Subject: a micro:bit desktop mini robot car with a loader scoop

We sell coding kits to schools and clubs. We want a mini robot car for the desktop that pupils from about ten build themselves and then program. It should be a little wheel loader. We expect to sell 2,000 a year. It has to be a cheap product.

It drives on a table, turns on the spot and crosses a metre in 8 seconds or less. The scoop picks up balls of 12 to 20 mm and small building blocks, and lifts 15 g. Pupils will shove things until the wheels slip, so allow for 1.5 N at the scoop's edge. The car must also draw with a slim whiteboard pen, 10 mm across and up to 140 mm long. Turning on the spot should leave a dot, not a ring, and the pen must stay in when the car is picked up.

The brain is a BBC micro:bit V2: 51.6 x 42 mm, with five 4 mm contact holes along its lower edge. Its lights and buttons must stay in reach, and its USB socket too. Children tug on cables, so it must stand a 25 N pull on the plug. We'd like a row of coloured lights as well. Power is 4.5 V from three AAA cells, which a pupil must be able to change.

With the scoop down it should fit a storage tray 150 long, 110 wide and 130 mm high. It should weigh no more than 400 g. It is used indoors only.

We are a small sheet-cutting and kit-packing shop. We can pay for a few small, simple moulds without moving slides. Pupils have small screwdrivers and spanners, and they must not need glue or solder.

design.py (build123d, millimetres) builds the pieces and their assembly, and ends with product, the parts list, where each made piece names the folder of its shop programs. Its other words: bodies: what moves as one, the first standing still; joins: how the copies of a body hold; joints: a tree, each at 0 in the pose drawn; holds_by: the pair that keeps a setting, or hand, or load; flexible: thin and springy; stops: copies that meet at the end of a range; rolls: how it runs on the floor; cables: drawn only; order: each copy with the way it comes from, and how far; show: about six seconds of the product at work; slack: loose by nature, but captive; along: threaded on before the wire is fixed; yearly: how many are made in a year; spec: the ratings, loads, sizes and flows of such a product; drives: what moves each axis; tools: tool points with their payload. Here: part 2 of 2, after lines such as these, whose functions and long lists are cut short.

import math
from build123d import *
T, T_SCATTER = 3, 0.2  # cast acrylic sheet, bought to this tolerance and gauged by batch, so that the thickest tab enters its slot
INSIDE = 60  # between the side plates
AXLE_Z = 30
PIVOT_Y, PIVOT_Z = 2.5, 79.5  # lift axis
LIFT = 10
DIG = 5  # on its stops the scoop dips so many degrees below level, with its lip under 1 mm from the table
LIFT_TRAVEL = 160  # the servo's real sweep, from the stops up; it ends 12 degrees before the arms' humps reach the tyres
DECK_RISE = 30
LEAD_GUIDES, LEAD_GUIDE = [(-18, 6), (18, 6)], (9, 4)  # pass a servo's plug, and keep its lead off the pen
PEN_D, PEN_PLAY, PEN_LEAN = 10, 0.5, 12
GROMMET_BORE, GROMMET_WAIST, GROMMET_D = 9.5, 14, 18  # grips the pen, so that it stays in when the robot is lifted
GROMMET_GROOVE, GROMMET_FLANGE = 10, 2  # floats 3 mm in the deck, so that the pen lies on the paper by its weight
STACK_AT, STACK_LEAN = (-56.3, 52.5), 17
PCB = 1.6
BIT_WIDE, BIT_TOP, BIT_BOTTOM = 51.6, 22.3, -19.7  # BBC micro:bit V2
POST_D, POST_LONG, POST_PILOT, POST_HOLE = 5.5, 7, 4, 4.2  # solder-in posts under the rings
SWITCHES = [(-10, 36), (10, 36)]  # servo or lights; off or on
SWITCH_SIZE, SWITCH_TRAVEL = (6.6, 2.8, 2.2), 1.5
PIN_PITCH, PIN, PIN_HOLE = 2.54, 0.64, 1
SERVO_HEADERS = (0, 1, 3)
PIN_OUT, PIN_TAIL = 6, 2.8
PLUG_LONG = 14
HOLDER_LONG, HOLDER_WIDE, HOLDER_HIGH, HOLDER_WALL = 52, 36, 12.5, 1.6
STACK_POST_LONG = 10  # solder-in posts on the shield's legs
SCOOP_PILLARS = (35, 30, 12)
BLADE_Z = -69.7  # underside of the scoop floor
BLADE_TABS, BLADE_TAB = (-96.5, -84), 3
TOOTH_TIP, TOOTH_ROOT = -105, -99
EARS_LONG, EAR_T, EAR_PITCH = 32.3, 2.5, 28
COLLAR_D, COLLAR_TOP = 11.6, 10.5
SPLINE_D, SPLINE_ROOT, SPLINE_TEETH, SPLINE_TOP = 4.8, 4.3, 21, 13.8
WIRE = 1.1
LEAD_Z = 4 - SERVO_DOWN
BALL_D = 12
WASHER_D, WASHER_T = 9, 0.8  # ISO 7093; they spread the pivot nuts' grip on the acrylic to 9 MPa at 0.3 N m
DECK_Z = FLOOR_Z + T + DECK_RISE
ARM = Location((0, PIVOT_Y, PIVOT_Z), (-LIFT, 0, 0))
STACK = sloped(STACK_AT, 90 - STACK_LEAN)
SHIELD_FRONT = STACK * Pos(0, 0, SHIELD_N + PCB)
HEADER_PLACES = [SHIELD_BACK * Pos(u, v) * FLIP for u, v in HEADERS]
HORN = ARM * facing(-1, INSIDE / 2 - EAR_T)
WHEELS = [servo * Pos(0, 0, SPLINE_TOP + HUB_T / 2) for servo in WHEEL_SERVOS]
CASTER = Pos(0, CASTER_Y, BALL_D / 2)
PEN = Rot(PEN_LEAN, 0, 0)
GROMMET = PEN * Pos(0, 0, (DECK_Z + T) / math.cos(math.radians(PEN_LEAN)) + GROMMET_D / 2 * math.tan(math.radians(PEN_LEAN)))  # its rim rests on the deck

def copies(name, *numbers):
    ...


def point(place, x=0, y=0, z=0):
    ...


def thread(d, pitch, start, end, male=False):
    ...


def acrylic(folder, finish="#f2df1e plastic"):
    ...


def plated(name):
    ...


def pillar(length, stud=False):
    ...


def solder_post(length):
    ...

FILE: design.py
def put(names, way=None, travel=30):
    return {"put": names, "from": way, "travel": travel} if way else {"put": names}


def lead(header, route):
    """The three wires of a servo's lead. route: points, each with the lead's heading and the way in which its wires lie side by side."""
    place = HEADER_PLACES[header]
    wires = []
    for k, colour in zip((-1, 0, 1), ("#5a3318 plastic", "#d42a1e plastic", "#f07a14 plastic")):
        through = [["body", list(Vector(at) + Vector(across).normalized() * k * WIRE), list(heading)] for at, heading, across in route]
        through.append(["body", point(place, k * PIN_PITCH, 0, PIN_PITCH + PLUG_LONG), FORWARD])
        wires.append({"d": WIRE, "finish": colour, "through": through})
    return wires


def wheel_route(side):
    """Up behind the servo, through its guide in the deck, and one turn of slack beside the pen."""
    route = [((LEAD_X, 5, AXLE_Z), (0, 1, 0), (0, 0, 1)), ((17, 12.5, 37), (0, 0, 1), (1, 0, 0)), ((*LEAD_GUIDES[1], DECK_Z + T / 2), (0, 0, 1), (1, 0, 0)),
             ((22, -1, 56.5), (0.4, -1, 0), (1, 0, 0)), ((24, -12, 62.5), (0, 0, 1), (1, 0, 0)), ((22, -6, 68.5), (-0.2, 1, 0), (1, 0, 0)),
             ((19.5, 0, 63), (-0.2, 0, -1), (1, 0, 0)), ((18, -6, 57.5), (0, -1, 0), (1, 0, 0))]
    return [((side * x, y, z), (side * dx, dy, dz), across) for (x, y, z), (dx, dy, dz), across in route]


LEFT, RIGHT, UP, DOWN = [1, 0, 0], [-1, 0, 0], [0, 0, 1], [0, 0, -1]
FORWARD = point(Rot(90 - STACK_LEAN, 0, 0), z=1)
BACKWARD = [-c for c in FORWARD]
UPWARD = point(Rot(90 - STACK_LEAN, 0, 0), y=1)
LEAD_X = INSIDE / 2 - EAR_T + LEAD_Z
LIFT_ROUTE = [((-LEAD_X, PIVOT_Y + 5, PIVOT_Z), (0, 1, 0), (0, 0, 1)), ((-12, 14.5, 76), (0.5, 0, -0.85), (0.85, 0, 0.5)), ((-11, 7, 71.5), (-0.2, -1, 0), (1, 0, 0)),
              ((-17, -12, 71.5), (-0.1, -1, 0), (1, 0, 0)), ((-17, -20, 80), (0, 0, 1), (1, 0, 0)), ((-12.5, -25, 91.5), (0.6, -0.8, 0), (0.8, 0.6, 0)),
              ((-10, -30, 84), (0, 0, -1), (1, 0, 0)), ((-10, -22.5, 75.5), (0, 0.7, -0.7), (1, 0, 0)), ((-10, -18.5, 68.5), (0, 0, -1), (1, 0, 0))]

WHEEL_SERVO = "hobby servo micro 9 g, turns on and on, 4.8 V 0.7 A, 0.117 N m"
LIFT_SERVO_NAME = "hobby servo micro 9 g, 180 deg, 4.8 V 0.7 A, 0.117 N m"
MICROBIT = "BBC micro:bit V2 controller board, 3.3 V"
HOLDER_NAME = f"battery holder 3 x AAA, {HOLDER_LONG} x {HOLDER_WIDE} x {HOLDER_HIGH}, solder pins, 4.5 V"
SWITCH_NAME = "slide switch SPDT, surface mount, side lever, 1.5 mm travel, 12 V 50 mA"
HEADER_NAME = "pin header 1x3, 2.54 mm pitch, straight, 3 A"
SERVO_CASE = {"material": "ABS", "finish": "#123c9c plastic", "grams": 8.7}
SERVO_OUTPUT = {"material": "acetal (POM)", "finish": "white plastic", "grams": 0.3, "threads": [thread(2, 0.4, SPLINE_TOP, SPLINE_TOP - 5)]}
FLAT_SCREW = {"bought": "countersunk cross-head screw M3 x 6, DIN 965", "material": "steel", "finish": "nickel", "grams": 0.4, "threads": [thread(3, 0.5, -1.6, -6, male=True)]}
MICROBIT_PARTS = ["Microbit board-1", "Microbit contacts-1", "Microbit metalwork-1", "Microbit LEDs-1", "Microbit socket-1"]
LOWERED = -LIFT - DIG
PEN_FLOAT = round(GROMMET_GROOVE - T / math.cos(math.radians(PEN_LEAN)) - GROMMET_D * math.tan(math.radians(PEN_LEAN)), 1)
SERVO_RATING = {"rated": 0.055, "peak": 0.11, "speed": 375, "brake": False}  # on the cells' 4.5 V; rated is half of stall

product = {
    "name": "Micro:bit desktop mini robot car",
    "yearly": 2000,
    "pieces": {
        "Left side plate": acrylic("left_side_plate"),
        "Right side plate": acrylic("right_side_plate"),
        "Floor plate": acrylic("floor_plate"),
        "Pen deck": acrylic("pen_deck"),
        "Roof plate": acrylic("roof_plate"),
        "Back plate": acrylic("back_plate"),
        "Front plate": acrylic("front_plate"),
        "Left arm": acrylic("left_arm"),
        "Right arm": acrylic("right_arm"),
        "Scoop back": acrylic("scoop_back"),
        "Scoop floor": acrylic("scoop_floor", "#dfe81e plastic"),
        "Wheel": {"folder": "wheel", "material": "ABS", "finish": "black plastic"},
        "Tyre": {"folder": "tyre", "material": "silicone", "finish": "black rubber"},
        "Caster cage": {"folder": "caster_cage", "material": "acetal (POM)", "finish": "#e4dfb4 plastic"},
        "Shield": {"folder": "shield", "material": "FR4", "finish": "black plastic"},
        "Caster ball": {"bought": f"BALL {BALL_D}", "finish": "chrome"},
        "Wheel servo case": {"bought": WHEEL_SERVO, **SERVO_CASE},
        "Wheel servo output": {"bought": WHEEL_SERVO, **SERVO_OUTPUT},
        "Lift servo case": {"bought": LIFT_SERVO_NAME, **SERVO_CASE},
        "Lift servo output": {"bought": LIFT_SERVO_NAME, **SERVO_OUTPUT},
        "Cross horn": {"bought": "cross horn for a 21-tooth 4.8 mm spline", "material": "PA6", "finish": "white plastic", "grams": 0.4},
        "Servo plug": {"bought": "3-way plug, 2.54 mm pitch, 3 A, crimped on the servo's lead", "material": "PA6", "finish": "black plastic", "grams": 0.4},
        "Microbit board": {"bought": MICROBIT, "material": "FR4", "finish": "black plastic", "grams": 8.2},
        "Microbit contacts": {"bought": MICROBIT, "material": "copper", "finish": "gold", "grams": 0.4},
        "Microbit metalwork": {"bought": MICROBIT, "material": "stainless steel 304", "finish": "nickel", "grams": 0.3},
        "Microbit LEDs": {"bought": MICROBIT, "material": "epoxy", "finish": "#efe9cf plastic", "grams": 0.1},
        "Microbit socket": {"bought": MICROBIT, "material": "PA6", "finish": "white plastic", "grams": 0.3},
        "Ring post": solder_post(POST_LONG),
        "Board post": solder_post(STACK_POST_LONG),
        "Colour LED": {"bought": "addressable RGB LED WS2812B 5050, 5 V 50 mA", "material": "PPA", "finish": "white plastic", "grams": 0.1},
        "Slide switch body": {"bought": SWITCH_NAME, "material": "stainless steel 304", "finish": "nickel", "grams": 0.15},
        "Slide switch lever": {"bought": SWITCH_NAME, "material": "PA6", "finish": "white plastic", "grams": 0.01},
        "Header bar": {"bought": HEADER_NAME, "material": "PBT-GF30", "finish": "black plastic", "grams": 0.06},
        "Header pins": {"bought": HEADER_NAME, "material": "brass", "finish": "gold", "grams": 0.12},
        "Battery holder": {"bought": HOLDER_NAME, "material": "PP", "finish": "black plastic", "grams": 6},
        "Battery contacts": {"bought": HOLDER_NAME, "material": "spring steel", "finish": "nickel", "grams": 1.1, "flexible": True},
        "Cell": {"bought": "CELL AAA"},
        "Pen grommet": {"bought": f"rubber grommet for a {GROMMET_WAIST} mm hole, {GROMMET_WAIST} x {GROMMET_BORE}, {GROMMET_GROOVE} mm panel", "material": "rubber", "finish": "black rubber", "grams": 1.9, "flexible": True},
        "Long pillar": pillar(INSIDE),
        "Deck pillar": pillar(DECK_RISE),
        "Scoop pillar 35": pillar(SCOOP_PILLARS[0]),
        "Scoop pillar 30": pillar(SCOOP_PILLARS[1], stud=True),
        "Scoop pillar 12": pillar(SCOOP_PILLARS[2], stud=True),
        "Side screw": plated("ISO7045 M3x12"),
        "Board screw": plated("ISO7045 M3x12"),
        "Floor screw": plated("ISO7045 M3x6"),
        "Deck screw": plated("ISO7045 M3x6"),
        "Scoop screw": plated("ISO7045 M3x6"),
        "Pivot screw": plated("ISO7045 M3x20"),
        "Servo screw": plated("ISO7045 M2x10"),
        "Caster screw": plated("ISO7045 M2x10"),
        "Horn centre screw": plated("ISO7045 M2x5"),
        "Wheel screw": {"bought": "washer-head cross screw M2 x 8", "material": "steel", "finish": "nickel", "grams": 0.3, "threads": [thread(2, 0.4, 0, -8, male=True)]},
        "Horn screw": {"bought": "self-tapping pan-head screw 1.2 x 5", "material": "steel", "finish": "nickel", "grams": 0.06, "threads": [thread(1.2, -0.4, 0, -5, male=True)]},
        "Ring screw": FLAT_SCREW,
        "Holder screw": FLAT_SCREW,
        "Holder nut": plated("ISO4032 M3"),
        "Servo nut": plated("ISO4032 M2"),
        "Caster nut": plated("ISO4032 M2"),
        "Pivot nut": plated("ISO10511 M3"),
        "Pivot washer": {"bought": f"large or penny washer ISO7093 M3, {WASHER_D} x {WASHER_T}, zinc steel", "material": "mild steel", "finish": "zinc steel", "grams": 0.35},
    },
    "bodies": {
        "body": ["Right side plate-1"],
        "left wheel": ["Wheel-1", "Tyre-1", "Wheel screw-1", "Wheel servo output-1"],
        "right wheel": ["Wheel-2", "Tyre-2", "Wheel screw-2", "Wheel servo output-2"],
        "scoop": ["Left arm-1", "Right arm-1", "Scoop floor-1", "Scoop back-1", "Scoop pillar 35-1", "Scoop pillar 30-1", "Scoop pillar 12-1", *copies("Scoop screw", 1, 2),
                  "Cross horn-1", "Horn centre screw-1", *copies("Horn screw", 1, 2, 3, 4), "Lift servo output-1"],
        "ball": ["Caster ball-1"],
        "pen grip": ["Pen grommet-1"],
        "selector lever": ["Slide switch lever-1"],
        "power lever": ["Slide switch lever-2"],
    },
    "joins": [
        *[[f"Tyre-{k}", f"Wheel-{k}", "press"] for k in (1, 2)],  # stretched over the rim and its bead
        *[[part, "Shield-1", "solder"] for part in (*copies("Ring post", 1, 2, 3, 4, 5), *copies("Board post", 1, 2), *copies("Colour LED", 1, 2, 3, 4, 5),
                                                    *copies("Slide switch body", 1, 2), *copies("Header pins", 1, 2, 3, 4), "Battery contacts-1")],
        *[[f"Header bar-{k}", f"Header pins-{k}", "press"] for k in (1, 2, 3, 4)],
        *[[f"Servo plug-{k}", f"Header pins-{header + 1}", "press"] for k, header in enumerate(SERVO_HEADERS, 1)],  # sprung contacts that pull off by hand
        *[[part, "Microbit board-1", "solder"] for part in ("Microbit LEDs-1", "Microbit socket-1")],
        *[[cell, "Battery holder-1", "snap"] for cell in copies("Cell", 1, 2, 3)],
        ["Caster ball-1", "Caster cage-1", "snap"],
        ["Pen grommet-1", "Pen deck-1", "snap"],
    ],
    "joints": [
        {"name": "left wheel", "type": "hinge", "on": "body", "moves": "left wheel", "at": point(WHEELS[0]), "axis": LEFT},
        {"name": "right wheel", "type": "hinge", "on": "body", "moves": "right wheel", "at": point(WHEELS[1]), "axis": LEFT},
        {"name": "lift", "type": "hinge", "on": "body", "moves": "scoop", "at": point(HORN, z=COLLAR_TOP), "axis": RIGHT, "range": [LOWERED, LOWERED + LIFT_TRAVEL]},
        {"name": "caster", "type": "ball", "on": "body", "moves": "ball", "at": point(CASTER), "axis": UP, "slack": True},
        {"name": "pen float", "type": "slide", "on": "body", "moves": "pen grip", "at": point(GROMMET), "axis": point(PEN, z=1), "range": [0, PEN_FLOAT], "slack": True},  # captive, and loose until a pen is in it
        *[{"name": name, "type": "slide", "on": "body", "moves": f"{name} lever", "at": point(SHIELD_FRONT, *SWITCHES[k]), "axis": LEFT, "range": [0, SWITCH_TRAVEL],
           "holds_by": [f"Slide switch lever-{k + 1}", f"Slide switch body-{k + 1}"]} for k, name in enumerate(("selector", "power"))],
    ],
    "stops": [
        *[{"joint": "lift", "at": LOWERED, "between": ["Scoop back-1", plate]} for plate in ("Left side plate-1", "Right side plate-1")],
        *[{"joint": "pen float", "at": end, "between": ["Pen grommet-1", "Pen deck-1"]} for end in (0, PEN_FLOAT)],
        *[{"joint": name, "at": end, "between": [f"Slide switch lever-{k}", f"Slide switch body-{k}"]} for k, name in ((1, "selector"), (2, "power")) for end in (0, SWITCH_TRAVEL)],
    ],
    "drives": [
        {"joint": "left wheel", "by": ["Wheel servo case-1", "Wheel servo output-1"], **SERVO_RATING},
        {"joint": "right wheel", "by": ["Wheel servo case-2", "Wheel servo output-2"], **SERVO_RATING},
        {"joint": "lift", "by": ["Lift servo case-1", "Lift servo output-1"], **SERVO_RATING},
    ],
    "tools": [{"on": "Scoop floor-1", "at": point(ARM, 0, sum(BLADE_TABS) / 2, BLADE_Z + T), "payload_kg": 0.015}],
    "rolls": {"along": [0, -1, 0], "wheels": [["left wheel", "Tyre-1"], ["right wheel", "Tyre-2"]]},
    # Supply rails
    #   VBAT  4.5 V from three AAA cells, through the holder's pins and a 2.6 A resettable fuse; a MOSFET in the return blocks reversed cells
    #   VCC   4.5 V, 2.4 A at most, behind a 4 milliohm MOSFET that the power switch turns on; from it four 0.75 A resettable fuses feed
    #         one servo each (0.7 A at stall), and the five LEDs (0.25 A) with the spare header
    #   +3V3  3.3 V, 400 mA, from the shield's regulator to the micro:bit through ring posts 4 (3 V) and 5 (GND); a diode ahead of the regulator keeps USB power off VCC
    # Drives; each servo has its own driver board, and the lift servo a potentiometer as its encoder
    #   lift         P0, ring post 1, selector on SERVO, header 2, lead under the servo's case
    #   right wheel  P1, ring post 2, header 1, lead through the deck
    #   left wheel   P2, ring post 3, header 4, lead through the deck
    # With the selector on RGB, P0 drives the five LEDs and header 3 instead. All sensors are on the micro:bit.
    # The plugs are the servos' own, with the supply in the middle, so that one put on the wrong way round does no harm.
    # The power switch cuts every drive, with or without the USB lead; there is no brake, fan or other stop button.
    "cables": [wire for header, route in zip(SERVO_HEADERS, (wheel_route(-1), LIFT_ROUTE, wheel_route(1))) for wire in lead(header, route)],
    "order": [
        {"group": "right side", "steps": [
            put(["Right side plate-1"]),
            put(["Wheel servo case-2", "Wheel servo output-2"], LEFT),
            put(["Lift servo case-1", "Lift servo output-1"], LEFT),
            put(copies("Servo screw", 3, 4, 5, 6), RIGHT),
            put(copies("Servo nut", 3, 4, 5, 6), LEFT),
            put(copies("Long pillar", 1, 2, 3), LEFT),
            put(copies("Side screw", 4, 5, 6), RIGHT)]},
        {"group": "floor", "steps": [
            put(["Floor plate-1"]),
            put(["Caster cage-1"], DOWN),
            put(copies("Caster screw", 1, 2), DOWN),
            put(copies("Caster nut", 1, 2), UP),
            put(["Caster ball-1"], DOWN),
            put(copies("Deck pillar", 1, 2, 3), UP),
            put(copies("Floor screw", 1, 2, 3), DOWN),
            put(["Pen deck-1"], UP),
            put(copies("Deck screw", 1, 2, 3), UP),
            put(["Pen grommet-1"], point(PEN, z=1))]},
        {"group": "left arm", "steps": [
            put(["Left arm-1"]),
            put(["Pivot screw-1"], LEFT),
            put(["Pivot nut-1"], RIGHT),  # flat side first; it sets the arm's float
            put(["Pivot washer-1"], RIGHT)]},
        {"group": "left side", "steps": [
            put(["Left side plate-1"]),
            put(["Wheel servo case-1", "Wheel servo output-1"], RIGHT),
            put(copies("Servo screw", 1, 2), LEFT),
            put(copies("Servo nut", 1, 2), RIGHT),
            put(["@left arm"], LEFT),
            put(["Pivot washer-2"], RIGHT),
            put(["Pivot nut-2"], RIGHT)]},
        {"group": "right arm", "steps": [
            put(["Right arm-1"]),
            put(["Cross horn-1"], RIGHT),
            put(copies("Horn screw", 1, 2, 3, 4), RIGHT),
            put(["Scoop pillar 35-1"], LEFT),
            put(["Scoop screw-2"], RIGHT),
            put(["Scoop pillar 30-1"], LEFT),
            put(["Scoop pillar 12-1"], LEFT)]},
        {"group": "boards", "steps": [
            put(["Shield-1"]),
            put(copies("Colour LED", 1, 2, 3, 4, 5), FORWARD),
            *[put([f"Slide switch body-{k}", f"Slide switch lever-{k}"], FORWARD) for k in (1, 2)],
            put([*copies("Ring post", 1, 2, 3, 4, 5), *copies("Board post", 1, 2)], FORWARD),
            *[put([f"Header bar-{k}", f"Header pins-{k}"], BACKWARD) for k in (1, 2, 3, 4)],
            put(["Battery holder-1", "Battery contacts-1"], BACKWARD),
            put(copies("Holder screw", 1, 2), BACKWARD),
            put(copies("Holder nut", 1, 2), FORWARD),
            put(MICROBIT_PARTS, FORWARD),
            put(copies("Ring screw", 1, 2, 3, 4, 5), FORWARD),
            put(copies("Cell", 1, 2, 3), BACKWARD)]},
        *[{"group": f"wheel {k}", "steps": [put([f"Wheel-{k}"]), put([f"Tyre-{k}"], way)]} for k, way in ((1, LEFT), (2, RIGHT))],
        put(["@right side"]),
        put(["@floor"], LEFT, 70),
        put(["Front plate-1"], LEFT, 70),
        put(["Back plate-1"], LEFT, 70),
        put(["Roof plate-1"], LEFT, 70),
        put(["@left side"], LEFT),
        put(copies("Side screw", 1, 2, 3), LEFT),
        put(["@boards"], UPWARD, 90),
        put(copies("Board screw", 1, 2), FORWARD),
        {"put": copies("Servo plug", 1, 2, 3), "path": [[(PIN_OUT + 0.5) * c for c in BACKWARD], [0, 0, 60]]},  # through the open top, behind the shield
        put(["Scoop floor-1", "Scoop back-1"], RIGHT, 90),
        put(["@right arm"], RIGHT, 90),  # with the servo at the low end of its sweep and the scoop on its stops; the cross's four ways on 21 teeth set it within 2.2 degrees
        put(["Horn centre screw-1"], RIGHT),
        put(["Scoop screw-1"], LEFT),
        put(["@wheel 1"], LEFT),
        put(["@wheel 2"], RIGHT),
        put(["Wheel screw-1"], LEFT),
        put(["Wheel screw-2"], RIGHT),
    ],
    "show": [
        {"move": {"power": SWITCH_TRAVEL}, "seconds": 0.3},
        {"move": {"lift": LOWERED}, "seconds": 0.5},
        {"move": {"roll": 120}, "seconds": 1.4},
        {"move": {"lift": 45}, "seconds": 0.9},
        {"move": {"roll": 0}, "seconds": 1.4},
        {"move": {"lift": 100}, "seconds": 0.8},
        {"move": {"lift": 0}, "seconds": 1},
    ],
    "spec": {
        "grams": 320,
        "volts": 4.5,
        "loads": [
            {"on": "Scoop floor-1", "newtons": 1.5, "way": [0, 1, 0], "at": point(ARM, 0, TOOTH_TIP, BLADE_Z + T / 2)},  # pushing until the tyres slip, with the scoop on its stops
            {"on": "Microbit board-1", "newtons": 25, "way": UPWARD, "at": point(STACK, 0, BIT_TOP, -PCB)},  # pulling a tight USB plug
        ],
    },
}
